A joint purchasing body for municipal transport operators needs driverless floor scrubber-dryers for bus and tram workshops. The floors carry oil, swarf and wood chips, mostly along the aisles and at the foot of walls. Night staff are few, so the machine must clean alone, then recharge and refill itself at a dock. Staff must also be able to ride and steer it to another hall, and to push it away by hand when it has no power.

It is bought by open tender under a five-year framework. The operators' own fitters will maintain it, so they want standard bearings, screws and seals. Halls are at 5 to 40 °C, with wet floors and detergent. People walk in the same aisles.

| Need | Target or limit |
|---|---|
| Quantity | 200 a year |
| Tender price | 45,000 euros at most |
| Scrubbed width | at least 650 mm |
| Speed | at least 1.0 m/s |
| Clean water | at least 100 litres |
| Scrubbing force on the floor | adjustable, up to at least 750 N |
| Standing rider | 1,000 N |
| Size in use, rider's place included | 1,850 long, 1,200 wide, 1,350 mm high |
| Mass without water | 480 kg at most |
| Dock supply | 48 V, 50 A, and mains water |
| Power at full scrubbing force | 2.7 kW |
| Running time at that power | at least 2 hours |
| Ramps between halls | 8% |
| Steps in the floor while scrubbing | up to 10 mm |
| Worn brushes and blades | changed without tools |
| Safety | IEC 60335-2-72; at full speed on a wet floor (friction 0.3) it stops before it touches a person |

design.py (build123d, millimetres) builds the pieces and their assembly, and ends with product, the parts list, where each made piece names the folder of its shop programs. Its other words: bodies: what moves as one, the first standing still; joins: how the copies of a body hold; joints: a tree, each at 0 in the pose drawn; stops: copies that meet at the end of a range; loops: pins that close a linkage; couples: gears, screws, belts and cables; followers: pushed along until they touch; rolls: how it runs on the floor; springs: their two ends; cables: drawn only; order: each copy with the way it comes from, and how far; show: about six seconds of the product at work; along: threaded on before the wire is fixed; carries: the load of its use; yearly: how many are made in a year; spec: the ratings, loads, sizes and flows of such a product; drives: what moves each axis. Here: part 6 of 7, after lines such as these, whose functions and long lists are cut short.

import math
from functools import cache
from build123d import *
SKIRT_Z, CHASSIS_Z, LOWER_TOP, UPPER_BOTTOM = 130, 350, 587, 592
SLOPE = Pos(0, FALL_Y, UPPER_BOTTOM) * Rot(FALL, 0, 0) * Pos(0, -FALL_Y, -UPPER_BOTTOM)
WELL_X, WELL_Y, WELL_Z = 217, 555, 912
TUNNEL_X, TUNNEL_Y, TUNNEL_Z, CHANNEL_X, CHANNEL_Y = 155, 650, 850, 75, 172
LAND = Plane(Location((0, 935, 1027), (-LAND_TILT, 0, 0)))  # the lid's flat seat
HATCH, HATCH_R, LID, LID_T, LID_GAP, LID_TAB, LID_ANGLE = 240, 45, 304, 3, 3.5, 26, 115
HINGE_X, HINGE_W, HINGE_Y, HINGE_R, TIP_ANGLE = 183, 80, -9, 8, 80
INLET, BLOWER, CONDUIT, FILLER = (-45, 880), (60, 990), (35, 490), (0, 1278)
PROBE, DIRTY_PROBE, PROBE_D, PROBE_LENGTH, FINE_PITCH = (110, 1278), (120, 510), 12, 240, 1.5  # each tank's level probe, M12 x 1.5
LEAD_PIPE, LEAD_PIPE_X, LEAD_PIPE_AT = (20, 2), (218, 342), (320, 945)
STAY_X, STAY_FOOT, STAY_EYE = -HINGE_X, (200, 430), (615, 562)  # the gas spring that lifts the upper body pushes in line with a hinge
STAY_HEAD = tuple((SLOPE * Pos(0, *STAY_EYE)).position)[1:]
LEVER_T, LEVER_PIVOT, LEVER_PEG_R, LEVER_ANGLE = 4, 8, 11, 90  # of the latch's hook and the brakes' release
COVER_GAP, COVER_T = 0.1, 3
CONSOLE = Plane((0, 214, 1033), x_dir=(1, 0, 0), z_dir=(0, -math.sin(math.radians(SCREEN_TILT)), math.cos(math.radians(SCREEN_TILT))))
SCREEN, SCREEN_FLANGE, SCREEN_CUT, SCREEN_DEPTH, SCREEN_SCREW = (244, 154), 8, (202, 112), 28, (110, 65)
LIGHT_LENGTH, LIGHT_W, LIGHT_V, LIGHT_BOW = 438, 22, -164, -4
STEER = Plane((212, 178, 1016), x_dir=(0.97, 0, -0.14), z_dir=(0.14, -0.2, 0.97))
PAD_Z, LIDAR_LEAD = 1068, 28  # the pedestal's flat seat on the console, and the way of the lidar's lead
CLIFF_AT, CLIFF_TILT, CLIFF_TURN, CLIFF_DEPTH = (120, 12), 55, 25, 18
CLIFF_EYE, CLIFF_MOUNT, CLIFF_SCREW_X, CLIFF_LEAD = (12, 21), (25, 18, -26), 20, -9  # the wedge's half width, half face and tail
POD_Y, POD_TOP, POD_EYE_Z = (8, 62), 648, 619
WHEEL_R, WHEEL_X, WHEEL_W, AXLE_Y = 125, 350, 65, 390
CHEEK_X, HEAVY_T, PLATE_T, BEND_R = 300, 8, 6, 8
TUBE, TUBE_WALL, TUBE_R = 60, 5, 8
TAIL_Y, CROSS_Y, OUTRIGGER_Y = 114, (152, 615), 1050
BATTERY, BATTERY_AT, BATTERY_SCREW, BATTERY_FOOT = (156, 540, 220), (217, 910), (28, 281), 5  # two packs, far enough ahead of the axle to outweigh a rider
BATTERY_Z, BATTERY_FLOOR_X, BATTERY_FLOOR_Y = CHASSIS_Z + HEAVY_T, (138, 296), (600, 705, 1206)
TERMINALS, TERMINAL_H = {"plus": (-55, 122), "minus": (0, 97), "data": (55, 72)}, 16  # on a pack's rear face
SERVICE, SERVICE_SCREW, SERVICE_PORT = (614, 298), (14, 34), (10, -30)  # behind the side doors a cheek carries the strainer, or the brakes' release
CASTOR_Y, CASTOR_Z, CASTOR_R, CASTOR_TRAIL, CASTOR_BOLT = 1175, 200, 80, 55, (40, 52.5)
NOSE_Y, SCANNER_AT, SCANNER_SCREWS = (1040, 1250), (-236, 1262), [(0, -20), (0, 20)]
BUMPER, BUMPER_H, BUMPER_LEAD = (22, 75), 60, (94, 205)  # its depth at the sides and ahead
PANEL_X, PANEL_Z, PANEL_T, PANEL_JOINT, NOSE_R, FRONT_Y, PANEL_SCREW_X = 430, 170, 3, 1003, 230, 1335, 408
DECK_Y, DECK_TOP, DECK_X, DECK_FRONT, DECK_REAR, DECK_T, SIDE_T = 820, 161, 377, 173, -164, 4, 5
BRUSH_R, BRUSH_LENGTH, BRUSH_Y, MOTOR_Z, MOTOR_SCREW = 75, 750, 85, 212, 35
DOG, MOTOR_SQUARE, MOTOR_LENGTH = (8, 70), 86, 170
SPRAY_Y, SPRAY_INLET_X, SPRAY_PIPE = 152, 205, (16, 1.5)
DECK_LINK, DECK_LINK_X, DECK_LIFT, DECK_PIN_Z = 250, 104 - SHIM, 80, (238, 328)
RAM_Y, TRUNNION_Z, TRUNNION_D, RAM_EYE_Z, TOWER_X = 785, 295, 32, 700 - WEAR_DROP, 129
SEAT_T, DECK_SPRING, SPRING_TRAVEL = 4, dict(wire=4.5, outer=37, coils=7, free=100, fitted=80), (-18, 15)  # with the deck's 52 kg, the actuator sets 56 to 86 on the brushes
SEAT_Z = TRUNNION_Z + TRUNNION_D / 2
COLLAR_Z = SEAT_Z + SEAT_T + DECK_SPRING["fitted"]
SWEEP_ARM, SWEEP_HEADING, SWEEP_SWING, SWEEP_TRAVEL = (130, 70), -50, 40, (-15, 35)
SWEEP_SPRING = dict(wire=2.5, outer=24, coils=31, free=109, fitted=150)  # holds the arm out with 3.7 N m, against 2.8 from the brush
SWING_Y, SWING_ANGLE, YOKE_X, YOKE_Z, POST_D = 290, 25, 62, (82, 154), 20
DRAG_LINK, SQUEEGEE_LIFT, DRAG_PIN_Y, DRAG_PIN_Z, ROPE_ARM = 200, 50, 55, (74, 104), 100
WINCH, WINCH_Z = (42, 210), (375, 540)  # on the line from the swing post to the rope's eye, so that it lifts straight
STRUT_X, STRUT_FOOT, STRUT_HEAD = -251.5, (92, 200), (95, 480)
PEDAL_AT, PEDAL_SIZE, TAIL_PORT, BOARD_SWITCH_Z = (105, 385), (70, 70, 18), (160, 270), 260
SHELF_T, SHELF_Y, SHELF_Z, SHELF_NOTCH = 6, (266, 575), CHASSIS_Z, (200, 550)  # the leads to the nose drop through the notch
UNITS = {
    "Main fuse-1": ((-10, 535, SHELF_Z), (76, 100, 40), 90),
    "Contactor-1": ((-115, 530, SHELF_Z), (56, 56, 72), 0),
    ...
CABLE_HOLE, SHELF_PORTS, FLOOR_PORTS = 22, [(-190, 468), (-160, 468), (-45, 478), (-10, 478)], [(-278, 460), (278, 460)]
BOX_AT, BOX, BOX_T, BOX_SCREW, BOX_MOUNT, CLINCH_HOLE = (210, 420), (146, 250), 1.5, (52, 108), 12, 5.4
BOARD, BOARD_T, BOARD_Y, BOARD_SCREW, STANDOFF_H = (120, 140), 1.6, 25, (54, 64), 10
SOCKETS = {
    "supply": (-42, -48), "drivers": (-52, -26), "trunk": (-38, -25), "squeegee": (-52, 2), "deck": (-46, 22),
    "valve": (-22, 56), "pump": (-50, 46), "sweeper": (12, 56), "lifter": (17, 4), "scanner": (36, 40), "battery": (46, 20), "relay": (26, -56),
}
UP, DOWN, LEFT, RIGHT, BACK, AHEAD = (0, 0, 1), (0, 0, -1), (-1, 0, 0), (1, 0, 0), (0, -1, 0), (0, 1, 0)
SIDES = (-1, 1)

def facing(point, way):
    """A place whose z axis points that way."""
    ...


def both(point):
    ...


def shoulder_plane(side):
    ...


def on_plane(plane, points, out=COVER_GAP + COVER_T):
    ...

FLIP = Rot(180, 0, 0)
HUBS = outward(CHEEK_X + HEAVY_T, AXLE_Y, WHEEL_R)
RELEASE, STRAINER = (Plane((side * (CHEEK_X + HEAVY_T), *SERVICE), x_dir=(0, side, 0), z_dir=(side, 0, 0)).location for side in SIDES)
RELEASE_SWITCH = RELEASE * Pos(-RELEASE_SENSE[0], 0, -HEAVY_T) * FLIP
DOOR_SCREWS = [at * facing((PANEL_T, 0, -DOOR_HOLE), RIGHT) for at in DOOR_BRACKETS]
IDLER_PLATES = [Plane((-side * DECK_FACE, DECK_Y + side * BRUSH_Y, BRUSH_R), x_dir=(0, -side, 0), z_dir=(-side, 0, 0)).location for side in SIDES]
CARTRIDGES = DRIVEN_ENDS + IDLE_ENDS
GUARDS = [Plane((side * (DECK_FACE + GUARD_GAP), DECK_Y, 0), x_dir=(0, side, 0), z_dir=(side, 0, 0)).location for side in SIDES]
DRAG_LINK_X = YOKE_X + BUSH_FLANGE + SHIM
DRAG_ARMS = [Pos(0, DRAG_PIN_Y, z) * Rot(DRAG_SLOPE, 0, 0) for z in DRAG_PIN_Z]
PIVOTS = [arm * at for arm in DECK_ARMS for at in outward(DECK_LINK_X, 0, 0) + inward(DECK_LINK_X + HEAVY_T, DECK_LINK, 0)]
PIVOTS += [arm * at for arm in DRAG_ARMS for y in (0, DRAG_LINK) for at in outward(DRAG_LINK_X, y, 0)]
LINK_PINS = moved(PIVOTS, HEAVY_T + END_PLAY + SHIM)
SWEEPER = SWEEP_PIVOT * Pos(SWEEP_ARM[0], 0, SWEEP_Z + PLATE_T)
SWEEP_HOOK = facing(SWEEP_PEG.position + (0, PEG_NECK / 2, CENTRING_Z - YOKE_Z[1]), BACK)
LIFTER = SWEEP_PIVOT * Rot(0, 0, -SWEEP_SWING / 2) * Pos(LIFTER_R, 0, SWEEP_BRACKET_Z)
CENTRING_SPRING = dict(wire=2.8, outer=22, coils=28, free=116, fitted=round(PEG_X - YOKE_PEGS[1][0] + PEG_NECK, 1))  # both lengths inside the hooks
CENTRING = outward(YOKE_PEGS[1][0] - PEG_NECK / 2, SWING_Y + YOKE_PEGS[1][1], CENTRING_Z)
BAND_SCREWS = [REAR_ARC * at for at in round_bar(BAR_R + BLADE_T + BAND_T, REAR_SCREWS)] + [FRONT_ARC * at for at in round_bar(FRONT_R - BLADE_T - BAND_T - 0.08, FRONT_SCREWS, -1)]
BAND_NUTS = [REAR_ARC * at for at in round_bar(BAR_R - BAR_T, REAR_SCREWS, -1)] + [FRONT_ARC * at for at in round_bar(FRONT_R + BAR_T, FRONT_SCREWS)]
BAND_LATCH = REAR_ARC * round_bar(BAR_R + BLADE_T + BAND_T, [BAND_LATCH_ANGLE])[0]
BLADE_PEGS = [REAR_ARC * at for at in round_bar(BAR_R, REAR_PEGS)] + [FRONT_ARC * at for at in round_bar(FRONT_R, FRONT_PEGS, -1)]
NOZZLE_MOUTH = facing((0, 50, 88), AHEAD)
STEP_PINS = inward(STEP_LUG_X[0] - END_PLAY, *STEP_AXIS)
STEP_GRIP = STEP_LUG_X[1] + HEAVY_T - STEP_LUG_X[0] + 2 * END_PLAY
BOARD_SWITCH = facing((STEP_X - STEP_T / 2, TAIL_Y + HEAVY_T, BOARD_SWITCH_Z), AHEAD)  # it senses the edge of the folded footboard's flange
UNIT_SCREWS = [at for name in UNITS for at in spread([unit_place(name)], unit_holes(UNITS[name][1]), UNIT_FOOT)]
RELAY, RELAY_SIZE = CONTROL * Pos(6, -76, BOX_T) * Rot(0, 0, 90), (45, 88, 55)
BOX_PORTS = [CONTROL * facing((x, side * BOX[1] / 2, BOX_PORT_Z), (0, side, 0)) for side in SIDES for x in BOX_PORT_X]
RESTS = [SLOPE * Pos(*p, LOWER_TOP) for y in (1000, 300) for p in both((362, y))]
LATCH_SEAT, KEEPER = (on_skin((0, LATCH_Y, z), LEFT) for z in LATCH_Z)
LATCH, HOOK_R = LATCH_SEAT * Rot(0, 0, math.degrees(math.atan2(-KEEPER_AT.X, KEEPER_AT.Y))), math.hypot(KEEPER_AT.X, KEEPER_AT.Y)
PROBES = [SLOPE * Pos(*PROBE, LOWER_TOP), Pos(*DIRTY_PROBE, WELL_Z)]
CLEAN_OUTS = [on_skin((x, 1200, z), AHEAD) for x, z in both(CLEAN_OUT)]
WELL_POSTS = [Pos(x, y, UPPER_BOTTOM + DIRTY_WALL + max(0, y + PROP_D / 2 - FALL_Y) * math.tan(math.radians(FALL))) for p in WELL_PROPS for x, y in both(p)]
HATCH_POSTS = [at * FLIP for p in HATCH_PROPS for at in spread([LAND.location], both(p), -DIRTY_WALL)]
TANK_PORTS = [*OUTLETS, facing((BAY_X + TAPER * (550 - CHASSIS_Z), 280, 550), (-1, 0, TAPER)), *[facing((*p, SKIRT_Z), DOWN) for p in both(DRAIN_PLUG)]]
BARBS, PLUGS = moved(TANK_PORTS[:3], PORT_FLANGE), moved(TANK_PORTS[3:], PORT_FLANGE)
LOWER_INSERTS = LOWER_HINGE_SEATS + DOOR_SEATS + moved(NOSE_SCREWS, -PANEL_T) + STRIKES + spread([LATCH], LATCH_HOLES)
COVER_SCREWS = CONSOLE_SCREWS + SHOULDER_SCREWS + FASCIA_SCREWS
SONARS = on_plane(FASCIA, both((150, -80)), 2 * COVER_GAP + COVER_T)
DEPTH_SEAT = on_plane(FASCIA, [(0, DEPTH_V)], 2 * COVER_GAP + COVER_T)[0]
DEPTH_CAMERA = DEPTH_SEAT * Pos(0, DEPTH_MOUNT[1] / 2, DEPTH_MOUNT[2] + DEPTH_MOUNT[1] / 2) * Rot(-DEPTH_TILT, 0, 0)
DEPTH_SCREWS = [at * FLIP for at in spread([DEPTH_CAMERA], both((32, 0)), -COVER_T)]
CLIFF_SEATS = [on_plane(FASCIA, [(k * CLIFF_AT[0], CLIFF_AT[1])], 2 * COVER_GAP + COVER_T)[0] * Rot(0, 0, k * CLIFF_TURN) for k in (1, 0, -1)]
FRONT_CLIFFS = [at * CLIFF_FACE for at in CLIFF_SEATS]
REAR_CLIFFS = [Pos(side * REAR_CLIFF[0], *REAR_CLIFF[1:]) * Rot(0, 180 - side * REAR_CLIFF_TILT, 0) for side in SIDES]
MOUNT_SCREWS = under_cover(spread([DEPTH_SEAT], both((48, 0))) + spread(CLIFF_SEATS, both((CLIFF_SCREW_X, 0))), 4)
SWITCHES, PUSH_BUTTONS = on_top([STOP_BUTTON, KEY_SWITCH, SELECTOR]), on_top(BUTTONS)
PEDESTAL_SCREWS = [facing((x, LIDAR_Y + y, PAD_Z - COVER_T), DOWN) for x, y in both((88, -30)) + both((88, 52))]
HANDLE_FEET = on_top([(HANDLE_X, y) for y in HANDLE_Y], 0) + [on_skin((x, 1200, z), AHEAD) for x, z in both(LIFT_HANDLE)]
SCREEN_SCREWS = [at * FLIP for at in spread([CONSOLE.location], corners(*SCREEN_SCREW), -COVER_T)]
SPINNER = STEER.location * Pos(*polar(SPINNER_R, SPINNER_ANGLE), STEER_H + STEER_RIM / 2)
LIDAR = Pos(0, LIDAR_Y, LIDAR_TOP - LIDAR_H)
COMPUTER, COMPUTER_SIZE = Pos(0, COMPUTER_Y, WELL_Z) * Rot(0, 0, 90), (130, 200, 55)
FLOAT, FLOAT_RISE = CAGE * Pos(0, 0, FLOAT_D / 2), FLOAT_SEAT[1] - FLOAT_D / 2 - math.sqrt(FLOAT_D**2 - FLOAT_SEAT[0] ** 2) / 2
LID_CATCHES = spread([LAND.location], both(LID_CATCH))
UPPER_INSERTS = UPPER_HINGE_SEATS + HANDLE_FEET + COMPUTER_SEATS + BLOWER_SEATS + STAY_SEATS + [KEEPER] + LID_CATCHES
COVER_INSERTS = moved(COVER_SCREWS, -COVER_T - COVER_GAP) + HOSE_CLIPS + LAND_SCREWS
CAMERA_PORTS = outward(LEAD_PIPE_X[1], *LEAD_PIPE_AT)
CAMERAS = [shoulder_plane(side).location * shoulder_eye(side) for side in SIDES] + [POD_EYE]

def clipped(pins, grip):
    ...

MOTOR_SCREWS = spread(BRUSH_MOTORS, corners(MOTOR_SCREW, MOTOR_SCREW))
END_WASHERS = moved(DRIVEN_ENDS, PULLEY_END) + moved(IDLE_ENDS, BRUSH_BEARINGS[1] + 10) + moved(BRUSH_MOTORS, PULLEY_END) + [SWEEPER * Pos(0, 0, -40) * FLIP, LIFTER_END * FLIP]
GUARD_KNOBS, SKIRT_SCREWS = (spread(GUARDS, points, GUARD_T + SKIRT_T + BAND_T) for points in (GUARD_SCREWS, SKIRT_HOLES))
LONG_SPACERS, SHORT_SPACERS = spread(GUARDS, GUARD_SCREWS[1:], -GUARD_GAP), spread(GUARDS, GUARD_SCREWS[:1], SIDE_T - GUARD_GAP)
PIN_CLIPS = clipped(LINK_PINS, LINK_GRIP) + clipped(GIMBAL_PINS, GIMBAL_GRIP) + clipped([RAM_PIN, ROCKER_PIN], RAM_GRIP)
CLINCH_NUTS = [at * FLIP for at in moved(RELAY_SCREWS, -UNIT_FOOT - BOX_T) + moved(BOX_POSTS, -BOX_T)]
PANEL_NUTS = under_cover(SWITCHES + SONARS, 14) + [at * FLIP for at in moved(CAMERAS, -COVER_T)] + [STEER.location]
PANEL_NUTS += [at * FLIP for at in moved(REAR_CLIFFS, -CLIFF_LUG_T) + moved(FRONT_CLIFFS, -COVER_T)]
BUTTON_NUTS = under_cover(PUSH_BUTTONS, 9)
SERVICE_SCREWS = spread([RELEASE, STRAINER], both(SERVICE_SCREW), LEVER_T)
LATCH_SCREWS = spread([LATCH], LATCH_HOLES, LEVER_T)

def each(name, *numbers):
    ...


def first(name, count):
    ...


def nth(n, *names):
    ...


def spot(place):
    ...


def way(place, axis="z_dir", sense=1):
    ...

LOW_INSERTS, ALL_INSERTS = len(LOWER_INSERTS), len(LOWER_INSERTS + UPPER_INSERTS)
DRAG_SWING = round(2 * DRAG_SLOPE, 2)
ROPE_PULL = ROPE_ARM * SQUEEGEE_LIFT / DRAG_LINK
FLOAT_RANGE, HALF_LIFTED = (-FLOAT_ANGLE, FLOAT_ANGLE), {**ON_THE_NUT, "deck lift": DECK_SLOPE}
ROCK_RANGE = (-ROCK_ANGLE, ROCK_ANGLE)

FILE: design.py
STOPS = [
    *[{"joint": "deck roll", "at": at, "between": ["Gimbal block-1", "Deck carrier-1"]} for at in FLOAT_RANGE],
    *[{"joint": "deck pitch", "at": at, "between": ["Gimbal block-1", "Deck housing-1"]} for at in FLOAT_RANGE],
    {"joint": "deck spring", "at": SPRING_TRAVEL[0], "between": ["Trunnion-1", "Lifting washer-1"]},
    {"joint": "deck spring", "at": SPRING_TRAVEL[1], "between": ["Spring seat-1", "Push rod-1"]},
    {"joint": "sweeper arm.slide", "at": SWEEP_TRAVEL[0], "between": ["Yoke bush-4", "Yoke washer-2"]},
    {"joint": "sweeper arm.slide", "at": SWEEP_TRAVEL[1], "between": ["Yoke bush-3", "Sweeper post-1"]},
    {"joint": "sweeper arm.turn", "at": 0, "between": ["Sweeper arm-1", "Sweeper pin-1"]},
    {"joint": "sweeper arm.turn", "at": -SWEEP_SWING, "between": ["Sweeper arm-1", "Sweeper pin-2"]},
    {"joint": "squeegee swing", "at": SWING_ANGLE, "between": ["Peg-4", "Peg-3"]},
    {"joint": "squeegee swing", "at": -SWING_ANGLE, "between": ["Peg-5", "Peg-3"]},
    *[{"joint": "squeegee roll", "at": at, "between": ["Carrier plate-1", "Rocker beam-1"]} for at in ROCK_RANGE],
    *[{"joint": "brake release", "at": at, "between": ["Release lever-1", "Brake release-1"]} for at in (0, LEVER_ANGLE)],
    *[{"joint": "latch", "at": at, "between": ["Latch hook-1", "Latch-1"]} for at in (0, LEVER_ANGLE)],
    {"joint": "footboard", "at": 0, "between": ["Magnetic buffer-1", "Strike-1"]},
    {"joint": "footboard", "at": 90, "between": ["Heel block-1", "Tail plate-1"]},
    {"joint": "upper body", "at": 0, "between": ["Dirty tank-1", "Tank rest-1"]},
    {"joint": "upper body", "at": TIP_ANGLE, "between": ["Stay-1", "Stay rod-1"]},
    {"joint": "float", "at": 0, "between": ["Float ball-1", "Dirty tank-1"]},
    {"joint": "float", "at": FLOAT_RISE, "between": ["Float ball-1", "Float cage-1"]},
    {"joint": "lid", "at": 0, "between": ["Lid gasket-1", "Dirty tank-1"]},
    {"joint": "lid", "at": LID_ANGLE, "between": ["Lid hinge head-1", "Lid hinge foot-1"]},
]
LOOPS = [
    {"between": ["upper deck links", "deck carrier"], "at": [0, DECK_Y, DECK_PIN_Z[1]], "axis": RIGHT},
    {"between": ["trunnion", "deck carrier"], "at": [0, RAM_Y, TRUNNION_Z], "axis": RIGHT},
    {"between": ["upper drag links", "rocker"], "at": [0, DRAG_PIN_Y, DRAG_PIN_Z[1]], "axis": RIGHT},
    {"between": ["gas spring rod", "footboard"], "at": [STRUT_X, *STRUT_FOOT], "axis": RIGHT},
    {"between": ["stay", "upper body"], "at": [STAY_X, *STAY_HEAD], "axis": RIGHT},
]
COUPLES = [
    {"follows": "left rotor", "drive": "rear brush", "between": ["Motor pulley-1", "Brush pulley-1"], "belt": "Belt-1"},
    {"follows": "right rotor", "drive": "front brush", "between": ["Motor pulley-2", "Brush pulley-2"], "belt": "Belt-2"},
    {"follows": "squeegee actuator", "drive": "squeegee lift", "ratio": ROPE_PULL / DRAG_SWING, "cable": True},
]
FOLLOWERS = [{"joint": "sweeper arm.slide", "between": ["Sweeper arm-1", "End washer-8"], "toward": -1}]  # in use the rod runs right out, and the brush floats on the floor
SPRINGS = [
    {"copy": "Sweeper spring-1", "from": ["sweeper arm", spot(SWEEP_HOOK)], "to": ["frame", spot(SWEEP_HOOK * Pos(0, 0, SWEEP_SPRING["fitted"]))]},
    {"copy": "Deck spring-1", "from": ["trunnion", [0, RAM_Y, SEAT_Z + SEAT_T]], "to": ["push rod", [0, RAM_Y, COLLAR_Z]]},
    *[{"copy": f"Centring spring-{n}", "from": ["yoke", spot(at)], "to": ["frame", spot(at * Pos(0, 0, CENTRING_SPRING["fitted"]))]} for n, at in enumerate(CENTRING, 1)],
]
DRIVES = [
    *[{"joint": f"{side} wheel", "by": nth(n, "Wheel motor", "Wheel motor output"), "rated": 55, "peak": 150, "speed": 560, "brake": True} for n, side in enumerate(("left", "right"), 1)],
    *[{"joint": f"{end} brush", "by": nth(n, "Brush motor", "Brush motor shaft"), "rated": 12.9, "peak": 25, "speed": 3780} for n, end in enumerate(("rear", "front"), 1)],
    {"joint": "side brush", "by": nth(1, "Sweeper motor", "Sweeper shaft"), "rated": 4, "peak": 8, "speed": 720},
    # 2500 N at 10 mm/s on the 250 mm links, through the spring, and 750 N at 15 mm/s on the 100 mm arm, through the rope.
    # No actuator has a brake, but their screws lock themselves
    {"joint": "deck lift", "by": nth(1, "Deck actuator", "Deck actuator rod"), "rated": 610, "peak": 610, "speed": 2.3, "brake": True},
    {"joint": "squeegee lift", "by": nth(1, "Squeegee actuator", "Squeegee actuator rod"), "rated": 72, "peak": 72, "speed": 8.6, "brake": True},
    {"joint": "sweeper lift", "by": nth(1, "Sweeper actuator", "Sweeper actuator rod"), "rated": 200, "peak": 200, "speed": 20, "brake": True},
]


# ---------------------------------------------------------------- the product: order of assembly
def put(direction, travel, *copies):
    return {"put": list(copies), "from": list(direction), "travel": travel}


def along(places, travel, *names, start=1):
    """One step for each place: the copies with its number come down its z axis."""
    return [put(way(at), travel, *nth(n, *names)) for n, at in enumerate(places, start)]


def clip_on(name, places, numbers):
    return [put(way(places[n - 1], "x_dir", -1), 22, f"{name}-{n}") for n in numbers]


def sides(travel, *names):
    return [put((side, 0, 0), travel, f"{name}-{n}") for name in names for n, side in enumerate(SIDES, 1)]


def group(name, base, *steps):
    return {"group": name, "steps": [{"put": base if isinstance(base, list) else [base]}, *steps]}


def axle_steps(n):
    out, into = way(HUBS[n - 1]), way(HUBS[n - 1], sense=-1)
    return [
        group(
            f"axle {n}", f"Axle housing-{n}",
            put(out, 40, *nth(2 * n, "Axle bearing inner", "Axle bearing outer")),
            put(into, 70, f"Axle sleeve-{n}"),
            put(into, 40, *nth(2 * n - 1, "Axle bearing inner", "Axle bearing outer")),
            put(out, 20, f"Axle seal-{n}"),
            put(out, 150, f"Axle-{n}"),
            put(into, 80, f"Axle nut-{n}"),
            put(AHEAD, 20, *each("Axle key", 2 * n - 1, 2 * n)),
        ),
        put(out, 80, f"@axle {n}"),
        {"put": nth(n, "Wheel motor", "Wheel motor output"), "path": [[62 * into[0], 0, 0], [0, 0, -150]]},
        put(out, 50, *each("Hub screw", *range(4 * n - 3, 4 * n + 1))),
        *[put(out, 80, copy) for copy in nth(n, "Wheel", "Wheel washer", "Wheel screw")],
    ]


def cartridge_steps(n):
    out, into, driven = way(CARTRIDGES[n - 1]), way(CARTRIDGES[n - 1], sense=-1), n <= 2
    return [
        group(f"spindle {n}", f"Drive spindle-{n}" if driven else f"Idler spindle-{n - 2}", put(UP, 60, f"Drive dog-{n}")),
        group(
            f"cartridge {n}", f"Cartridge-{n}",
            put(out, 30, *nth(2 * n, "Brush bearing inner", "Brush bearing outer")),
            put(into, 50, f"Spindle sleeve-{n}"),
            put(into, 30, *nth(2 * n - 1, "Brush bearing inner", "Brush bearing outer")),
            put(into, 90, f"@spindle {n}"),
        ),
        put(out, 90, f"@cartridge {n}"),
        put(out, 30, *each("Cartridge screw", *range(4 * n - 3, 4 * n + 1))),
    ]


def brush_steps(n):
    """A brush slides in from its idle side, and the idler plate shuts it in."""
    out = way(IDLER_PLATES[n - 1])
    return [
        *cartridge_steps(n),
        put(out, 800, f"Brush-{n}"),
        group(f"idler {n}", f"Idler plate-{n}", *cartridge_steps(n + 2)),
        put(out, 90, f"@idler {n}"),
        put(out, 30, *each("Idler screw", 2 * n - 1, 2 * n)),
    ]


def guard_group(n):
    out, into, pair = way(GUARDS[n - 1]), way(GUARDS[n - 1], sense=-1), (2 * n - 1, 2 * n)
    return group(f"guard {n}", f"Belt guard-{n}", put(into, 40, *each("Skirt nut", *pair)), put(out, 20, f"Deck skirt-{n}"), put(out, 20, f"Skirt strip-{n}"), put(out, 20, *each("Skirt screw", *pair)))


def link_group(kind, n, pivot):
    bushes = [put(way(PIVOTS[k - 1], sense=-1), 15, f"Link bush-{k}") for k in range(pivot, pivot + 4)]
    return group(f"{kind} links {n}", f"{kind} tie-{n}", put(LEFT, 20, f"{kind} link-{2 * n - 1}"), put(RIGHT, 20, f"{kind} link-{2 * n}"), *bushes)


def pin_steps(*numbers):
    """The shims against a wall slide in over the link's end."""
    inner = [put(BACK if n % 4 in (1, 2) else AHEAD, 30, f"Link shim-{n}") for n in numbers]
    outer = [put(way(LINK_PINS[n - 1]), 30, copy) for n in numbers for copy in (f"Link shim-{n + len(PIVOTS)}", f"Link pin-{n}")]
    return inner + outer + clip_on("Pin clip", PIN_CLIPS, numbers)


def cliff_group(n):
    """The nut comes in through the mount's open foot."""
    sensor, seat = FRONT_CLIFFS[n - 1], CLIFF_SEATS[n - 1]
    nut = {"put": [f"Panel nut-{n + 11}"], "path": [way(sensor, sense=-CLIFF_DEPTH + 2), way(seat, sense=-40)]}
    return group(f"cliff sensor {n}", f"Cliff mount-{n}", put(way(sensor), 30, f"Cliff sensor-{n + 2}"), nut)


FRAME_STEPS = [
    {"put": ["Base plate-1"]},
    put(DOWN, 30, "Swing post-1", *first("Peg", 3)),
    *sides(30, "Cheek"),
    put(UP, 100, *first("Cross tube", 2), "Shelf-1"),
    put(BACK, 30, "Tail plate-1"),
    put(BACK, 30, *first("Step lug", 4)),
    put(AHEAD, 30, *first("Rail", 2), *first("Cliff lug", 2)),
    put(UP, 100, *first("Outrigger", 2), "Winch post-1", "Stay post-1", "Exhaust pipe-1"),
    put(AHEAD, 250, "Nose bracket-1", "Scanner bracket-1"),
    group("sweeper bracket", "Sweeper bracket-1", put(DOWN, 30, "Sweeper post-1", *first("Sweeper pin", 3))),
    put(AHEAD, 250, "@sweeper bracket"),
    put(UP, 100, "Battery floor-1"),
    group("tower", "Tower top-1", put(DOWN, 40, *first("Tower post", 2), *first("Lug", 2))),
    put(UP, 100, "@tower"),
]
DECK_STEPS = [
    group("tray", "Debris tray-1", *sides(20, "Tray end")),
    guard_group(1),
    guard_group(2),
    group("carrier", "Deck carrier-1", put(DOWN, 30, "Lug-3", "Lug-4")),
    link_group("Deck", 1, 1),
    link_group("Deck", 2, 5),
    group(
        "deck", "Deck housing-1",
        put(DOWN, 150, "Spray pipe-1"),
        put(LEFT, 30, "Left deck side-1"),
        put(RIGHT, 30, "Right deck side-1"),
        put(UP, 40, "Spray inlet-1", *first("Deck lug", 2)),
        *[{"put": nth(n, "Brush motor", "Brush motor shaft"), "path": [[-40 * side, 0, 0], [0, 0, 120]]} for n, side in enumerate(SIDES, 1)],
        *along(MOTOR_SCREWS, 30, "Motor screw"),
        *brush_steps(1),
        *brush_steps(2),
        *[{"put": [f"Spindle key-{n}"], "path": [[0, 10, 0], [60 * side, 0, 0]]} for n, side in enumerate(SIDES, 1)],
        *sides(40, "Brush pulley", "Motor pulley"),
        *along(END_WASHERS[:6], 20, "End washer"),
        *along(END_WASHERS[:6], 25, "End screw"),
        {"put": first("Belt", 2), "in_place": "wound"},  # laid on with the motors let down in their slots, then tensioned
        *along(LONG_SPACERS, 40, "Guard spacer"),
        *along(SHORT_SPACERS, 40, "Short spacer"),
        *[put(way(at), 50, f"@guard {n}") for n, at in enumerate(GUARDS, 1)],
        *along(GUARD_KNOBS, 30, "Guard screw"),
        put(BACK, 80, "@tray"),
        *sides(50, "Tray screw"),
        put(UP, 100, "Gimbal block-1"),
        put(RIGHT, 100, "Gimbal pin-1"),
        *clip_on("Pin clip", PIN_CLIPS, [17]),
        put(UP, 100, "@carrier"),
        put(AHEAD, 100, "Gimbal pin-2"),
        *clip_on("Pin clip", PIN_CLIPS, [18]),
        put(RIGHT, 220, "Trunnion-1"),
        *[put(UP, 180, copy) for copy in nth(1, "Spring seat", "Deck spring", "Push rod")],
        *[{"put": [copy], "path": [[0, 0, -21], [0, -120, 0]]} for copy in nth(1, "Lifting washer", "Lifting nut")],
        put(UP, 40, "Deck actuator-1", "Deck actuator rod-1"),
        put(AHEAD, 120, "@Deck links 1"),
        put(AHEAD, 120, "@Deck links 2"),
        *pin_steps(1, 2, 5, 6),
    ),
    {"put": ["@deck"], "path": [[0, -50, 0], [0, 0, -720]]},
    *pin_steps(3, 4, 7, 8),
    put(RIGHT, 50, "Actuator pin-1"),
    *clip_on("Pin clip", PIN_CLIPS, [19]),
]
SQUEEGEE_STEPS = [
    link_group("Drag", 1, 9),
    link_group("Drag", 2, 13),
    group("rocker", "Rocker beam-1", *sides(20, "Carrier ear"), put(AHEAD, 15, "Link bush-17"), put(BACK, 15, "Link bush-18")),
    group("bar carrier", "Carrier plate-1", put(DOWN, 30, "Lug-5", "Lug-6"), put(DOWN, 100, "@rocker"), put(AHEAD, 50, "Actuator pin-2"), *clip_on("Pin clip", PIN_CLIPS, [20])),
    group(
        "linkage", "Yoke-1",
        put(UP, 100, "Yoke sleeve-1", "Peg-4", "Peg-5"),
        put(UP, 40, "Yoke bush-1"),
        put(DOWN, 40, "Yoke bush-2"),
        put(BACK, 80, "@Drag links 1"),
        put(BACK, 80, "@Drag links 2"),
        put(BACK, 100, "@bar carrier"),
        *pin_steps(*range(9, 17)),
    ),
    put(DOWN, 150, "@linkage"),
    put(DOWN, 40, "Yoke washer-1"),
    put(DOWN, 40, "Yoke screw-1"),
    put(BACK, 30, *first("Centring spring", 2)),
    put(UP, 250, "Squeegee actuator-1", "Squeegee actuator rod-1"),
    put(AHEAD, 60, *first("Actuator screw", 2)),
]
BAR_STEPS = [
    group("rear wall", "Rear wall-1", *along(BAND_NUTS[:2], 10, "Band nut"), *along(BLADE_PEGS[:4], 10, "Blade peg")),
    group("front wall", "Front wall-1", *along(BAND_NUTS[2:], 10, "Band nut", start=3), *along(BLADE_PEGS[4:], 10, "Blade peg", start=5)),
    group("rear band", "Rear band-1", *along([BAND_LATCH], 20, "Band latch")),
    group(
        "bar", "Bar top-1",
        put(DOWN, 20, *first("Knob nut", 2)),
        put(DOWN, 50, "@rear wall"),
        put(DOWN, 50, "@front wall"),
        put(UP, 40, *first("Trail bracket", 2), *first("Bar end", 2)),
        *[put(towards, 40, copy) for towards, copy in ((BACK, "Rear blade-1"), (BACK, "@rear band"), (AHEAD, "Front blade-1"), (AHEAD, "Front band-1"))],
        *along(BAND_SCREWS[:2], 30, "Keeper screw"),
        *along(BAND_SCREWS[2:], 20, "Band screw"),
        put(UP, 40, "Nozzle-1", *first("Bubble level", 2), *first("Roller washer", 2)),
        put(UP, 50, *first("Nozzle screw", 2), *first("Tip roller", 2)),
        put(UP, 50, *first("Roller pin", 2)),
        put(DOWN, 50, *first("Roller nut", 2)),
        *[group(f"trail {n}", nth(n, "Trail stem", "Trail fork", "Trail wheel"), put(UP, 30, f"Setting nut-{n}")) for n in (1, 2)],
        *[put(DOWN, 80, f"@trail {n}") for n in (1, 2)],
        put(UP, 30, *first("Trail nut", 2)),
    ),
    {"put": ["@bar"], "path": [[0, -150, 0], [0, 0, -100]]},
    put(UP, 40, *first("Star knob", 2)),
]
ELECTRIC_STEPS = [
    put(BACK, 60, "Dock plug-1"),
    put(AHEAD, 25, *first("Dock plug screw", 2)),
    put(BACK, 80, "Dock hood-1"),
    put(AHEAD, 25, *first("Dock hood screw", 2)),
    put(BACK, 30, "Tail grommet-1"),
    {"put": ["Board switch-1"], "path": [[0, 60, 0], [0, 0, -250]]},
    *along(REAR_CLIFFS, 30, "Cliff sensor"),
    *[{"put": [f"Panel nut-{n}"], "path": [way(at, sense=-CLIFF_DEPTH), [0, 45, 0], [0, 0, -150]]} for n, at in enumerate(REAR_CLIFFS, 10)],
    put(UP, 60, *first("Shelf grommet", len(SHELF_PORTS)), *first("Floor grommet", 2)),
    put(UP, 200, *UNITS, *first("Box mount", 4)),
    put(UP, 100, *first("Unit screw", len(UNIT_SCREWS))),
    put(LEFT, 60, "Brake release-1", "Release lever-1"),
    put(RIGHT, 60, "Strainer-1"),
    *along(SERVICE_SCREWS, 60, "Service screw"),
    put(DOWN, 100, "Scanner-1"),
    put(UP, 40, *first("Scanner screw", 2)),
    group(
        "control box", "Control box-1",
        put(DOWN, 20, *first("Standoff", 4)),
        *along(CLINCH_NUTS, 10, "Clinch nut"),
        *along(BOX_PORTS, 20, "Grommet"),
        put(UP, 80, "Control board-1", "Safety relay-1", *first("Box post", 2)),
        put(UP, 80, *first("Board screw", 4), *first("Relay screw", 2)),
    ),
    put(UP, 100, "@control box"),
    put(UP, 80, *first("Box screw", 4)),
    put(UP, 40, "Box lid-1"),
    put(UP, 20, *first("Box lid screw", 2)),
]
SWEEPER_STEPS = [
    put(DOWN, 200, "Sweeper actuator-1", "Sweeper actuator rod-1"),
    put(DOWN, 130, *each("Sweeper screw", 5, 6)),
    group(
        "sweeper", "Sweeper arm-1",
        put(UP, 30, "Sweeper sleeve-1", "Peg-6"),
        put(UP, 40, "Yoke bush-3"),
        put(DOWN, 40, "Yoke bush-4"),
        put(UP, 60, "Sweeper motor-1", "Sweeper shaft-1"),
        put(DOWN, 30, *first("Sweeper screw", 4)),
    ),
    put(DOWN, 200, "@sweeper"),
    put(DOWN, 40, "Yoke washer-2", "End washer-8"),
    put(DOWN, 40, "Yoke screw-2", "End screw-7"),
    put(LEFT, 30, "Sweeper spring-1"),
]
LOWER_BODY_STEPS = [
    group("rear pod", "Rear pod-1", put(BACK, 40, "Camera-3"), {"put": ["Panel nut-8"], "path": [[0, 18, 0], [0, 0, -60]]}),
    group(
        "lower body", "Clean tank-1",
        put(UP, 30, *first("Cover insert", 2)),
        put(way(SLOPE), 30, "Filler-1", *first("Tank rest", len(RESTS))),
        put(way(SLOPE), PROBE_LENGTH + 20, "Level probe-1"),
        *along(TANK_PORTS, 30, "Tank port"),
        put(DOWN, 30, *first("Drain plug", 2)),
        *along(LOWER_INSERTS, 30, "Small insert"),
        put(BACK, 120, *first("Strike", 2)),
        put(DOWN, 30, *first("Large insert", 4)),
        put(DOWN, 200, *first("Door bracket", 4), "Nose skirt-1"),
        put(DOWN, 200, *first("Panel screw", 4), *each("Bracket screw", 4, 5, 6, 7)),
        put(AHEAD, 350, "Bumper-1"),
        put(UP, 50, "@rear pod"),
        put(UP, 30, *first("Hinge foot", 2)),
        put(UP, 80, *first("Pod screw", 2), *first("Hinge foot screw", 8)),
    ),
    put(UP, 620, "@lower body"),
    put(DOWN, 100, *first("Tank washer", 2), *first("Tank bush", 2)),
    put(DOWN, 100, *first("Tank bolt", 4)),
    put(UP, 400, *first("Battery", 2)),
    put(UP, 400, *first("Battery screw", 8)),
    *along(BARBS, 40, "Tank barb"),
    *sides(30, "Side door"),
    *along(DOOR_SCREWS, 30, "Door screw"),
    *[put(DOWN, 130, copy) for copy in ("Side brush-1", "End washer-7", "Sweeper knob-1")],
    group(
        "footboard", "Footboard-1",
        put(BACK, 30, *first("Heel block", 2)),
        put(AHEAD, 60, "Pedal plate-1"),
        put(AHEAD, 60, "Tread-1", "Pedal-1", *first("Magnetic buffer", 2)),
        put(AHEAD, 40, *first("Pedal screw", 2)),
        put(BACK, 30, *first("Buffer washer", 2)),
        put(BACK, 30, *first("Buffer screw", 2)),
        group("strut", "Strut bracket-1", put(LEFT, 20, "Gas spring nut-2"), put(LEFT, 30, "Gas spring-1", "Gas spring rod-1"), put(LEFT, 40, "Gas spring screw-2")),
        put(AHEAD, 60, "@strut"),
        put(LEFT, 40, "Gas spring screw-1"),
        put(RIGHT, 20, "Gas spring nut-1"),
    ),
    put(BACK, 150, "@footboard"),
    *along(STEP_PINS, 115, "Step pin"),
    *clip_on("Step clip", clipped(STEP_PINS, STEP_GRIP), (1, 2)),
    put(AHEAD, 30, *first("Strut bolt", 2)),
]
UPPER_BODY_STEPS = [
    group("hose", "Drain hose-1", put(RIGHT, 30, "Drain cap-1"), put(AHEAD, 40, "Drain clamp-1")),
    group("lid", "Lid-1", put(way(LAND.location, sense=-1), 20, "Lid gasket-1"), put(way(LAND.location, sense=-1), 20, "Lid hinge foot-1", "Lid hinge head-1"), put(way(LAND.location), 20, *first("Lid screw", 2))),
    group("steering wheel", "Steering wheel-1", *along([SPINNER], 20, "Spinner insert"), *along([SPINNER], 20, "Spinner")),
    group("mast", "Pedestal-1", put(UP, 40, "Lidar-1", "Lidar cap-1"), put(DOWN, 80, "Washer-1"), put(DOWN, 80, "Lidar screw-1")),
    group(
        "console", "Console-1",
        *along([CONSOLE.location], 50, "Light bar"),
        *along([CONSOLE.location], 50, "Screen", "Screen glass"),
        *along(SCREEN_SCREWS, 30, "Screen screw"),
        *[put(way(at), 60, copy) for at, copy in zip(SWITCHES, nth(1, "Stop button", "Key switch", "Direction switch"))],
        *along(PANEL_NUTS[:3], 60, "Panel nut"),
        *along(PUSH_BUTTONS, 30, "Push button"),
        *along(BUTTON_NUTS, 30, "Button nut"),
        *along([STEER.location * FLIP], 60, "Steering encoder", "Steering shaft"),
        *along(PANEL_NUTS[8:9], 30, "Panel nut", start=9),
        put(way(STEER.location), 30, "@steering wheel"),
        *along([STEER.location], 40, "Steering washer"),
        *along([STEER.location], 40, "Steering screw"),
        put(UP, 60, "@mast"),
        *along(PEDESTAL_SCREWS, 30, "Pedestal screw"),
    ),
    *[group(f"shoulder {n}", copy, put(way(CAMERAS[n - 1]), 30, f"Camera-{n}"), put(way(PANEL_NUTS[n + 4]), 20, f"Panel nut-{n + 5}")) for n, copy in enumerate(nth(1, "Left shoulder", "Right shoulder"), 1)],
    group("depth camera", "Camera mount-1", *along([DEPTH_CAMERA], 30, "Depth camera"), *along(DEPTH_SCREWS, 50, "Depth camera screw")),
    *[cliff_group(n) for n in (1, 2, 3)],
    group(
        "fascia", "Fascia-1",
        *along(SONARS, 40, "Sonar"),
        *along(PANEL_NUTS[3:5], 40, "Panel nut", start=4),
        *[put(way(at), 30, f"@cliff sensor {n}") for n, at in enumerate(CLIFF_SEATS, 1)],
        put(way(DEPTH_SEAT), 30, "@depth camera"),
        *along(MOUNT_SCREWS, 20, "Mount screw"),
    ),
    group(
        "upper body", "Dirty tank-1",
        put(UP, 400, "Conduit-1", "Level probe-2"),
        *along(WELL_POSTS, 480, "Well post"),
        *along(HATCH_POSTS[:2], 200, "Rear hatch post"),
        *along(HATCH_POSTS[2:], 200, "Front hatch post"),
        *along(CLEAN_OUTS, 50, "Cleanout neck"),
        *along(CLEAN_OUTS, 30, "Cleanout cap"),
        put(DOWN, 120, "Inlet elbow-1"),
        *along(UPPER_INSERTS, 30, "Small insert", start=LOW_INSERTS + 1),
        *along(COVER_INSERTS, 20, "Cover insert", start=3),
        *along(CAMERA_PORTS, 140, "Lead pipe"),
        put(BACK, 100, *first("Hose clip", 2)),
        put(BACK, 100, *first("Clip screw", 2)),
        put(DOWN, 60, "Drain elbow-1"),
        put(BACK, 160, "@hose"),
        put(UP, 220, "Basket-1", "Standpipe-1", "Float ball-1"),
        group("float cage", "Return bend-1", put(DOWN, 30, "Float cage-1")),
        put(UP, 220, "@float cage"),
        put(DOWN, 280, *first("Blower mount", 3)),
        group("blower", "Blower-1", put(UP, 30, "Blower gasket-1")),
        put(DOWN, 280, "@blower"),
        put(DOWN, 280, *first("Blower screw", 3)),
        put(way(LAND.location), 40, "@lid"),
        put(way(LAND.location), 30, *first("Lid hinge screw", 2)),
        *along(LID_CATCHES, 30, "Catch post", "Lid catch"),
        put(UP, 160, "Computer-1"),
        put(UP, 160, *first("Computer screw", 4)),
        put(way(CONSOLE.location), 200, "@console"),
        *[put(way(shoulder_plane(side).location), 100, f"@shoulder {n}") for n, side in enumerate(SIDES, 1)],
        put(AHEAD, 100, "@fascia"),
        *along(COVER_SCREWS, 30, "Cover screw"),
        put(way(HANDLE_FEET[0]), 60, "Grab handle-1"),
        put(way(HANDLE_FEET[2]), 60, "Lift handle-1"),
        *along(HANDLE_FEET, 80, "Washer", start=2),
        *along(HANDLE_FEET, 80, "Handle screw"),
        put(DOWN, 60, *first("Hinge head", 2), "Stay bracket-1"),
        put(DOWN, 60, *first("Hinge head screw", 6), *first("Bracket screw", 3)),
        put(DOWN, 60, "Stay-1", "Stay rod-1"),
        put(RIGHT, 40, "Gas spring screw-3"),
    ),
    put(UP, 200, "@upper body"),
    *sides(100, "Hinge pin"),
    *along([LATCH], 30, "Latch", "Latch hook"),
    *along(LATCH_SCREWS, 30, "Latch screw"),
    *along([KEEPER], 30, "Latch keeper"),
    {"put": ["Gas spring screw-4"], "path": [[40, 0, 0], [0, 30, 0], [0, 0, -150], [-100, -30, 0], [0, 0, -300]]},  # from below, or more easily with the upper body open
]
ORDER = [
    *FRAME_STEPS,
    {"put": ["Release switch-1"], "path": [[30, 0, 0], [0, 0, -250]]},
    *axle_steps(1),
    *axle_steps(2),
    put(DOWN, 220, *nth(1, "Castor plate", "Castor fork", "Castor wheel")),
    *[{"put": [f"Castor bolt-{n}"], "path": [[0, 0, -27], [60 * side, 0, 0], [0, 0, -150]]} for n, side in enumerate(2 * SIDES, 1)],
    put(UP, 40, *first("Castor nut", 4)),
    *DECK_STEPS,
    *SQUEEGEE_STEPS,
    *ELECTRIC_STEPS,
    *SWEEPER_STEPS,
    *LOWER_BODY_STEPS,
    *BAR_STEPS,
    *UPPER_BODY_STEPS,
]


# ---------------------------------------------------------------- the product: cables and hoses
def cable(d, finish, *runs):
    """Each run is a body and the corners of the cable's way on it; between two runs the cable hangs free."""
    through = []
    for body, *points in runs:
        points = [Vector(p) for p in points]
        legs = [(b - a).normalized() for a, b in zip(points, points[1:])]
        stations = [(points[0], legs[0])]
        for corner, before, after in zip(points[1:], legs, legs[1:]):
            back = 3.2 * d * math.tan(math.radians(before.get_angle(after)) / 2)
            stations += [(corner - before * back, before), (corner + after * back, after)]
        through += [[body, [round(v, 1) for v in p], [round(v, 3) for v in heading]] for p, heading in stations + [(points[-1], legs[-1])]]
    return {"d": d, "finish": finish, "through": through}


def over(start, height, *points):
    """A way that rises from a socket, runs at that height over the points, and drops into the last of them."""
    return [start, (*start[:2], height), *[(*p[:2], height) for p in points], points[-1]]


def socket(name, x, y):
    middle, size, _ = UNITS[name]
    return x, y, middle[2] + size[2]

def terminal(side, name, y, dx=0):
    """From a terminal of the left or the right pack back to that y."""
    x, z = side * BATTERY_AT[0] + TERMINALS[name][0] + dx, BATTERY_Z + TERMINALS[name][1]
    return [(x, BATTERY_AT[1] - BATTERY[1] / 2 - TERMINAL_H, z), (x, y, z)]


def battery_lead(side, name, bend, x, y):
    start = terminal(side, name, bend)
    return cable(9, PLUS if name == "plus" else POWER, ("frame", *start, (x, y, start[0][2]), socket("Main fuse-1", x, y)))


def from_board(name, z):
    """From a socket on the control board up to that height."""
    x, y = BOX_AT[0] + SOCKETS[name][0], BOX_AT[1] + BOARD_Y + SOCKETS[name][1]
    return [(x, y, BOARD_TOP), (x, y, z)]


def out_of_box(name, x, rise, bend):
    """From a socket on the control board out through a grommet, so far over its middle, to the first bend."""
    z = PORT_Z + rise
    return [*from_board(name, z), (x, RELAY_FACES[1] + 5 if bend < BOX_AT[1] else BOX_AT[1] + BOX[1] / 2 - 16, z), (x, bend, z)]


def from_relay(x, rise, bend):
    return [(x, RELAY_FACES[bend > BOX_AT[1]], PORT_Z + rise), (x, bend, PORT_Z + rise)]


def to_coil(name, height):
    (x, y, z), size, _ = UNITS[name]
    return [(x, y - size[0] / 2 - 16, height), (x, y - size[0] / 2 - 16, z + 50), (x, y - size[0] / 2, z + 50)]


def under_rail(x, lane, y):
    """Down past the shelf, and forward under the right rail to that y."""
    z = CHASSIS_Z - TUBE - 3
    return [(x, DROP_Y, z), (x, 600, z), (lane, 700, z), (lane, y, z)]


def service_loop(x, height, before, after):
    """Two runs with a hanging loop between them, whose 430 of spare length let the upper body tip."""
    (rear, front), (low, high) = LOOP_Y, LOOP_Z
    return ("frame", *before, (x, RISER_Y, high), (x, front, high), (x, front, high - 30)), ("upper body", (x, (rear + front) / 2, low), (x, rear, low), (x, rear, height), *after)


def behind(place, *depths):
    return [tuple((place * Pos(0, 0, -depth)).position) for depth in depths]


def to_computer(x, y, height):
    return [(x, y, height), (x, y, WELL_Z + COMPUTER_SIZE[2])]


def panel_lead(place, depth, x, y):
    """From the tail of a unit in the console to its socket on the computer."""
    return cable(4, SIGNAL, ("upper body", *behind(place, depth, depth + 16), *to_computer(x, y, 988)))


def camera_lead(n, side):
    pipe = behind(CAMERA_PORTS[n], -14, LEAD_PIPE_X[1] - LEAD_PIPE_X[0] + 20)
    return cable(3, SIGNAL, ("upper body", *behind(CAMERAS[n], 18, 30), *pipe, *to_computer(side * 90, 375, 985)))


def cliff_tail(n, x):
    """From a front cliff sensor in through the fascia."""
    return behind(FRONT_CLIFFS[n] * Pos(x, 0), CLIFF_DEPTH, CLIFF_DEPTH + 8) + behind(CLIFF_SEATS[n] * Pos(x, CLIFF_LEAD), 35)


def up_the_conduit(x, y, low, high):
    return [(CONDUIT[0] + x, CONDUIT[1] + y, z) for z in (low, high)]


def wheel_lead(n, x):
    side, (port_x, port_y) = SIDES[n], FLOOR_PORTS[n]
    down = [(port_x, port_y - 3, z) for z in (240, WHEEL_R)]
    return cable(8, POWER, ("frame", *over(socket("Traction driver-1", x, 420), 432, (*SHELF_PORTS[n], 240)), *down, (side * 168, port_y - 3, WHEEL_R)))


def brush_lead(n, x):
    lane, face = SIDES[n] * 230, DECK_Y - MOTOR_SQUARE / 2
    start = over(socket("Brush driver-1", x, 420), 432, (*SHELF_PORTS[n + 2], 280))
    return cable(8, POWER, ("frame", *start, (lane, 630, 280), (lane, 660, 280)), ("deck", (lane, face - 20, MOTOR_Z), (lane, face, MOTOR_Z)))


def bowden(n, *points):
    side, (x, y) = SIDES[n], FLOOR_PORTS[n]
    start = behind(RELEASE * Pos(-side * SERVICE_PORT[0], SERVICE_PORT[1]), 16, 34 + 20 * n)
    return cable(5, POWER, ("frame", *start, *points, (x, y + 4.5, 222), (x, y + 4.5, 165), (side * 72, 490, 165), (side * 72, 490, WHEEL_R), (side * 72, AXLE_Y + 60, WHEEL_R)))


def tank_hose(n, *points):
    start = behind(BARBS[n], -28, -88)
    return cable(12, WATER, ("frame", *start, (*start[1][:2], HOSE_LEVEL), *[(*p, HOSE_LEVEL) for p in points], STRAINER_BARBS[0]))


PLUS, POWER, SIGNAL, WATER = "red rubber", "black rubber", "grey rubber", "#9db8d2 rubber"
BOARD_TOP, PORT_Z = SHELF_Z + BOX_MOUNT + STANDOFF_H + BOARD_T, BOX_PORTS[0].position.Z
RELAY_FACES = [RELAY.position.Y + side * RELAY_SIZE[0] / 2 for side in SIDES]
LOOP_Y, LOOP_Z, RISER_Y, DROP_Y = (192, 248), (330, 575), 305, 567
STRAINER_BARBS, HOSE_LEVEL = [behind(STRAINER * Pos(*p), 28)[0] for p in both(SERVICE_PORT)], SERVICE[1] + SERVICE_PORT[1]
SCANNER_SIDE, SCANNER_PLUG_Z = SCANNER_AT[0] + 40, CASTOR_Z - 25
SWEEPER_PLUG = SWEEPER * facing((0, -29, 110), BACK)
ROPE_EYE = tuple((DRAG_ARMS[1] * Pos(DRAG_LINK_X + HEAVY_T / 2, DRAG_LINK - ROPE_ARM, 13)).position)
# 48 V, 100 A: two packs in parallel > main fuse > two contactors in series > drive fuses; a red and a black core of 25 mm2 each. From the drive fuses:
#   traction driver (2 x 35 A peak, fuse 63: wheel motors, their brakes and encoders) and brush driver (2 x 40 A peak, fuse 63: brush motors and Hall sensors),
#   by cores of 16 mm2, and the blower with its own driver (12 A, fuse 20). All other cables carry both poles.
#   The first contactor charges the drivers through 22 ohm across the second (2.4 A), which closes 2 s later. Both must have read open by their mirror contacts.
# 48 V branches of the main fuse: dock plug (50 A, fuse 63); key relay > converter (12 A, fuse 15); the key switch feeds that relay's coil (fuse 1).
#   With the key off there is no 24 V, so the contactors are open and nothing draws current.
# 24 V, 20 A: converter > control board (fuse 15 A) > safety relay with its sensors, scanner and clean tank's probe (fuse 3); by the trunk (fuse 5) the computer (3 A) and light bar.
# 24 V behind the board's relay K1: bridges for the actuators of deck and squeegee (3.2 A each) and side brush (1 A); switches for the water valve (0.4 A, on the pump's fuse),
#   the pump (2 A, fuse 3) and the side brush (3 A, fuse 5). The last two have shunts, and are switched off after 0.5 s at one and a half times their current.
# 24 V and 5 V from the computer: screen, lidar, cameras, sonars, dirty tank's probe, direction switch, buttons, steering encoder, and the blower's speed signal.
# The safety relay feeds the coils of both contactors and of K1, and the drivers' safe torque off; it reads both wheels' encoders and the direction switch.
#   The control board reads the deck actuator's potentiometer, and signals to the safety relay when the deck is up, on the channel that the two mirror contacts, wired in series, leave free.
#   Emergency stop: the stop button, or the release lever off its rest, opens the contactors and K1, so that all eight drives, blower and pump lose power.
#   Protective stop: the scanner, the bumper, a cliff sensor, or a lowered footboard unless the deck is up and the pedal is held, takes the drives' torque and closes the brakes,
#   with the contactors shut. From standstill it then frees the wheels to back or turn away from the side that tripped, at a watched 0.3 m/s.
#   From 1.22 m/s the stop takes 0.75 m (wet floor, friction 0.3, 0.2 s of delay); the scanner's field reaches 1.2 m, which is 1.05 m ahead of the bumper.
#   On slopes of more than 2% the computer holds the drives to 0.8 m/s, from which the stop takes 0.63 m down a ramp of 8%.
#   Under 0.3 m/s, as always in reverse, it takes 0.09 m, and the field is switched to 0.15 m ahead of the bumper, to scrub up to a wall.
# CAN joins the computer, the control board, both drivers, the scanner, both packs and the probes; a full dirty tank ends the run.
# Plugs, cable ties, hose clamps, the strainer's Y-piece and the rope's thimbles are left undrawn, and hoses are drawn at their bore
CABLES = [
    battery_lead(-1, "plus", 556, -45, 556),
    battery_lead(1, "plus", 542, -45, 542),
    battery_lead(-1, "minus", 592, 25, 556),
    battery_lead(1, "minus", 542, 25, 542),
    cable(9, PLUS, ("frame", *over(socket("Main fuse-1", -45, 528), 455, socket("Contactor-1", -104, 528)))),
    cable(9, PLUS, ("frame", *over(socket("Contactor-1", -126, 526), 455, socket("Contactor-2", -186, 526)))),
    cable(9, PLUS, ("frame", *over(socket("Contactor-2", -164, 535), 466, socket("Drive fuses-1", -228, 538)))),
    cable(3, PLUS, ("frame", *over(socket("Contactor-1", -118, 524), 434, socket("Precharge resistor-1", -93, 469)))),
    cable(3, PLUS, ("frame", *over(socket("Contactor-2", -164, 525), 434, socket("Precharge resistor-1", -113, 469)))),
    cable(9, POWER, ("frame", *over(socket("Main fuse-1", 25, 528), 470, socket("Drive fuses-1", -255, 538)))),
    cable(8, PLUS, ("frame", *over(socket("Drive fuses-1", -268, 498), 440, socket("Traction driver-1", -268, 420)))),
    cable(8, POWER, ("frame", *over(socket("Drive fuses-1", -257, 498), 440, socket("Traction driver-1", -257, 420)))),
    cable(8, PLUS, ("frame", *over(socket("Drive fuses-1", -246, 495), 452, socket("Brush driver-1", -134, 420)))),
    cable(8, POWER, ("frame", *over(socket("Drive fuses-1", -235, 498), 452, socket("Brush driver-1", -118, 420)))),
    cable(7, POWER, ("frame", *over(socket("Main fuse-1", 25, 514), 425, socket("Key relay-1", 88, 507)))),
    cable(7, POWER, ("frame", *over(socket("Key relay-1", 102, 503), 425, socket("Converter-1", 85, 425)))),
    cable(12, POWER, ("frame", (-14, TAIL_Y, 205), (-14, 156, 205), (-150, 156, 215), *over((-150, 212, 275), 492, socket("Main fuse-1", -45, 514)))),
    wheel_lead(0, -188),
    wheel_lead(1, -176),
    brush_lead(0, -50),
    brush_lead(1, -36),
    # From the frame to the upper body: blower, key switch, stop button with the direction switch, cliff sensors, trunk and rear camera
    cable(7, POWER, *service_loop(-13, 735, [socket("Drive fuses-1", -222, 502), (-222, 502, 478), (-13, 430, 478)], [(-13, 640, 735), (60, 880, 735), (60, BLOWER[1] - 50, 735)])),
    cable(4, PLUS, *service_loop(-5, 790, [socket("Key relay-1", 95, 531), (95, 531, 495), (-5, 430, 495)], [*up_the_conduit(-1, 3, 790, 940), (-150, 450, 940), *behind(SWITCHES[1], 70, 40)])),
    cable(5, PLUS, *service_loop(2, 800, [*from_relay(228, 6, 276), (228, 276, 455), (2, RISER_Y, 455)], [*up_the_conduit(-8, 6, 800, 950), (-170, 470, 950), *behind(SWITCHES[0], 75, 45)])),
    cable(3, PLUS, ("upper body", *behind(SWITCHES[0] * Pos(0, -6), 45, 62), (-150, 290, 975), (160, 290, 975), *behind(SWITCHES[2] * Pos(0, -6), 56, 26))),
    cable(4, PLUS, *service_loop(-20, 720, [*from_relay(228, 0, 264), (228, 264, 484), (-20, RISER_Y, 484)], [(-20, 620, 720), (-20, 690, 742), (-145, 730, 742), (-145, 1220, 742), *cliff_tail(0, -4)[::-1]])),
    *[cable(4, PLUS, ("upper body", *cliff_tail(n, 4), *cliff_tail(n + 1, -4)[::-1])) for n in (0, 1)],
    cable(8, SIGNAL, *service_loop(10, 812, [*out_of_box("trunk", 166, 4, 264), (166, 264, 470), (10, RISER_Y, 470)], [*up_the_conduit(-6, -6, 812, 1000), *to_computer(80, 400, 1000)])),
    cable(
        3, SIGNAL, ("frame", (0, POD_Y[0] + 18, POD_EYE_Z), (0, 42, POD_EYE_Z), *[(x, y, LOWER_TOP + 2.5) for x, y in ((0, 42), (0, 100), (17, 235))], (17, 235, 572)),
        ("upper body", (17, 220, 360), (17, 205, 360), (17, 205, 825), *up_the_conduit(3, -11, 825, 985), *to_computer(80, 420, 985)),
    ),
    # From the control box
    cable(7, POWER, ("frame", *out_of_box("supply", 166, -5, 236), (166, 236, 446), (85, 305, 446), socket("Converter-1", 85, 305))),
    cable(6, SIGNAL, ("frame", *out_of_box("drivers", 157, -5, 274), *over((-30, 274, PORT_Z - 5), 437, socket("Brush driver-1", -60, 302)))),
    cable(6, SIGNAL, ("frame", *over(socket("Brush driver-1", -130, 300), 428, socket("Traction driver-1", -180, 300)))),
    cable(5, POWER, ("frame", *out_of_box("squeegee", 157, 4, 276), (157, 276, 572), (WINCH[0] + 40, WINCH[1], 572), (WINCH[0] + 40, WINCH[1], WINCH_Z[1]))),
    cable(5, POWER, ("frame", *out_of_box("deck", 162, 5, 565), (162, 565, 445), (110, 620, 445), (110, 750, 490), (80, 775, 490)), ("deck actuator", (50, RAM_Y, 520), (50, RAM_Y, RAM_EYE_Z - 150))),
    cable(5, POWER, ("frame", *out_of_box("valve", 167, -4, 585), *over((118, 660, PORT_Z - 4), 440, socket("Water valve-1", 78, 660)))),
    cable(5, POWER, ("frame", *out_of_box("pump", 157, -4, 578), *over((-40, 600, PORT_Z - 4), 455, socket("Pump-1", -40, 650)))),
    cable(5, POWER, ("frame", *out_of_box("sweeper", 242, -6.5, DROP_Y), *under_rail(242, 172, 1040), (215, 1070, 260)), ("sweeper arm", *behind(SWEEPER_PLUG, -20, 0))),
    cable(4, POWER, ("frame", *out_of_box("lifter", 234, -8, DROP_Y - 5), (234, DROP_Y - 5, 281), (234, 600, 281), (164, 700, 281), (164, 1205, 281), *behind(LIFTER * facing((0, -17, -17), BACK), -30, 0))),
    cable(5, SIGNAL, ("frame", *out_of_box("scanner", 227, 3, DROP_Y), *under_rail(227, 140, 1262), (-165, 1262, 287), (-165, 1262, SCANNER_PLUG_Z), (SCANNER_SIDE, 1262, SCANNER_PLUG_Z))),
    cable(5, SIGNAL, ("frame", *out_of_box("battery", 236, 9, 570), (277, 590, 430), *terminal(1, "data", 590, 5)[:1])),
    cable(4, SIGNAL, ("frame", *terminal(1, "data", 610, -5), *terminal(-1, "data", 610, 5)[::-1])),
    cable(4, SIGNAL, ("frame", *over(behind(PROBES[0], -20)[0], 647, (-110, 900, 540)), (-110, 604, 540), *terminal(-1, "data", 604, -5)[::-1])),
    # The safety relay: board, each contactor's coil and mirror contact, traction driver, release switch, rear cliff sensors, scanner, bumper, footboard's switch and pedal
    cable(5, PLUS, ("frame", *from_board("relay", PORT_Z - 11), (BOX_AT[0] + SOCKETS["relay"][0], RELAY_FACES[1], PORT_Z - 11))),
    cable(4, PLUS, ("frame", *from_relay(240, 6, 276), (240, 276, 443), (-115, 455, 443), *to_coil("Contactor-1", 443))),
    cable(4, PLUS, ("frame", *from_relay(234, 6, 276), (234, 276, 462), (-175, 455, 462), *to_coil("Contactor-2", 462))),
    cable(5, PLUS, ("frame", *from_relay(234, 0, 264), (234, 264, 502), (200, 335, 502), (-205, 335, 502), (-205, 300, 502), socket("Traction driver-1", -205, 300))),
    cable(4, PLUS, ("frame", *from_relay(240, 0, 244), (240, 244, 336), (-205, 290, 336), (-205, 560, 336), (-205, 560, 255), (-205, RELEASE_SWITCH.position.Y, 255), *behind(RELEASE_SWITCH, -95, -36))),
    cable(4, PLUS, ("frame", *from_relay(234, -6, 255), (234, 255, 240), *behind(REAR_CLIFFS[1] * Pos(0, 4), 75, CLIFF_DEPTH))),
    cable(4, PLUS, ("frame", *behind(REAR_CLIFFS[1] * Pos(0, -4), CLIFF_DEPTH, 125), *behind(REAR_CLIFFS[0] * Pos(0, -4), 125, CLIFF_DEPTH))),
    cable(4, PLUS, ("frame", *from_relay(232, -2, DROP_Y), *under_rail(232, 148, 1272), (-165, 1272, 287), (-165, 1272, SCANNER_PLUG_Z), (SCANNER_SIDE, 1272, SCANNER_PLUG_Z))),
    cable(4, PLUS, ("frame", *from_relay(237, -2, DROP_Y), *under_rail(237, 156, 1300), (156, 1300, BUMPER_LEAD[1]), *[(BUMPER_LEAD[0], y, BUMPER_LEAD[1]) for y in (1300, FRONT_Y)])),
    cable(4, PLUS, ("frame", *from_relay(240, -6, 255), (240, 255, 300), *behind(BOARD_SWITCH, -50, -36))),
    cable(
        3, PLUS, ("frame", *from_relay(228, -6, 255), (228, 255, 320), (TAIL_PORT[0], 230, TAIL_PORT[1]), (TAIL_PORT[0], 100, TAIL_PORT[1]), (TAIL_PORT[0], 100, 185)),
        ("footboard", *[(PEDAL_AT[0] + 22, y, z) for y, z in ((82, 190), (82, 315), (92, 330), (92, PEDAL_AT[1] - PEDAL_SIZE[1] / 2))]),
    ),
    bowden(0),
    bowden(1, (-254, 560, 222), (FLOOR_PORTS[1][0], 560, 222)),
    # Sensors and controls of the upper body, each to a socket on the computer
    cable(5, SIGNAL, ("upper body", *behind(DEPTH_CAMERA, 0, 45), (145, 1220, 755), (145, 730, 755), (41, 620, 755), *up_the_conduit(6, 6, 755, 1022), *to_computer(80, 380, 1022))),
    cable(4, SIGNAL, ("upper body", *behind(SONARS[0], 26, 95), *behind(SONARS[1] * Pos(0, 6), 95, 26))),
    cable(4, SIGNAL, ("upper body", *behind(SONARS[0] * Pos(0, -6), 26, 115), (145, 720, 742), (43, 620, 742), *up_the_conduit(8, -3, 742, 1010), *to_computer(80, 360, 1010))),
    cable(3, SIGNAL, ("upper body", (75, BLOWER[1] - 48, 732), (75, 880, 732), (35, 640, 732), *up_the_conduit(0, 12, 732, 1030), *to_computer(80, 340, 1030))),
    cable(6, SIGNAL, ("upper body", *behind(LIDAR * Pos(0, LIDAR_LEAD, 0), 0, 100), *to_computer(-85, 400, 1022))),
    cable(4, SIGNAL, ("upper body", *behind(PROBES[1], -20, -73), *to_computer(90, 420, 985))),
    camera_lead(0, -1),
    camera_lead(1, 1),
    panel_lead(CONSOLE.location, SCREEN_DEPTH, 80, 320),
    panel_lead(on_plane(CONSOLE, [(-80, LIGHT_V + LIGHT_BOW)], COVER_GAP)[0], 0, -80, 320),
    panel_lead(SWITCHES[2], 26, 90, 335),
    panel_lead(STEER.location, 34, 90, 320),
    *[panel_lead(at, 20, *p) for at, p in zip(PUSH_BUTTONS, ((-90, 320), (-90, 335), (-90, 350), (90, 355)))],
    # Clean water: dock > tank > cock and strainer > pump > valve > spray pipe
    cable(12, WATER, ("frame", (14, TAIL_Y, 205), (14, 156, 205), (130, 156, 215), (130, 212, 275), (130, 212, 553), *behind(BARBS[2], -100, -28))),
    tank_hose(0, (-235, 300), (150, 300), (150, STRAINER_BARBS[0][1])),
    tank_hose(1, (235, STRAINER_BARBS[0][1])),
    cable(12, WATER, ("frame", STRAINER_BARBS[1], (-2, *STRAINER_BARBS[1][1:]), *over((-2, 735, HOSE_LEVEL), 470, (-2, 650, BATTERY_Z + 70)))),
    cable(12, WATER, ("frame", *over((13, 690, BATTERY_Z + 70), 470, (78, 644, BATTERY_Z + 54)))),
    cable(
        12, WATER, ("frame", *over((78, 676, BATTERY_Z + 54), 455, (15, 725, 265)), (188, 725, 265), (188, 725, 342), (188, 900, 342)),
        ("deck", *[(SPRAY_INLET_X, DECK_Y + SPRAY_Y, DECK_TOP + z) for z in (40, 28)]),
    ),
    # Stretch hoses: dirty water from the squeegee to the dirty tank, and the blower's wet air to the pipe that lets it out under the frame
    cable(40, POWER, ("squeegee", *behind(NOZZLE_MOUTH, 0, -20)), ("frame", (-38, 206, 270), (INLET[0], 208, 420)), ("upper body", (INLET[0], 208, 660), (INLET[0], 208, TUNNEL_Z - 45), (INLET[0], INLET[1] - 78, TUNNEL_Z - 45))),
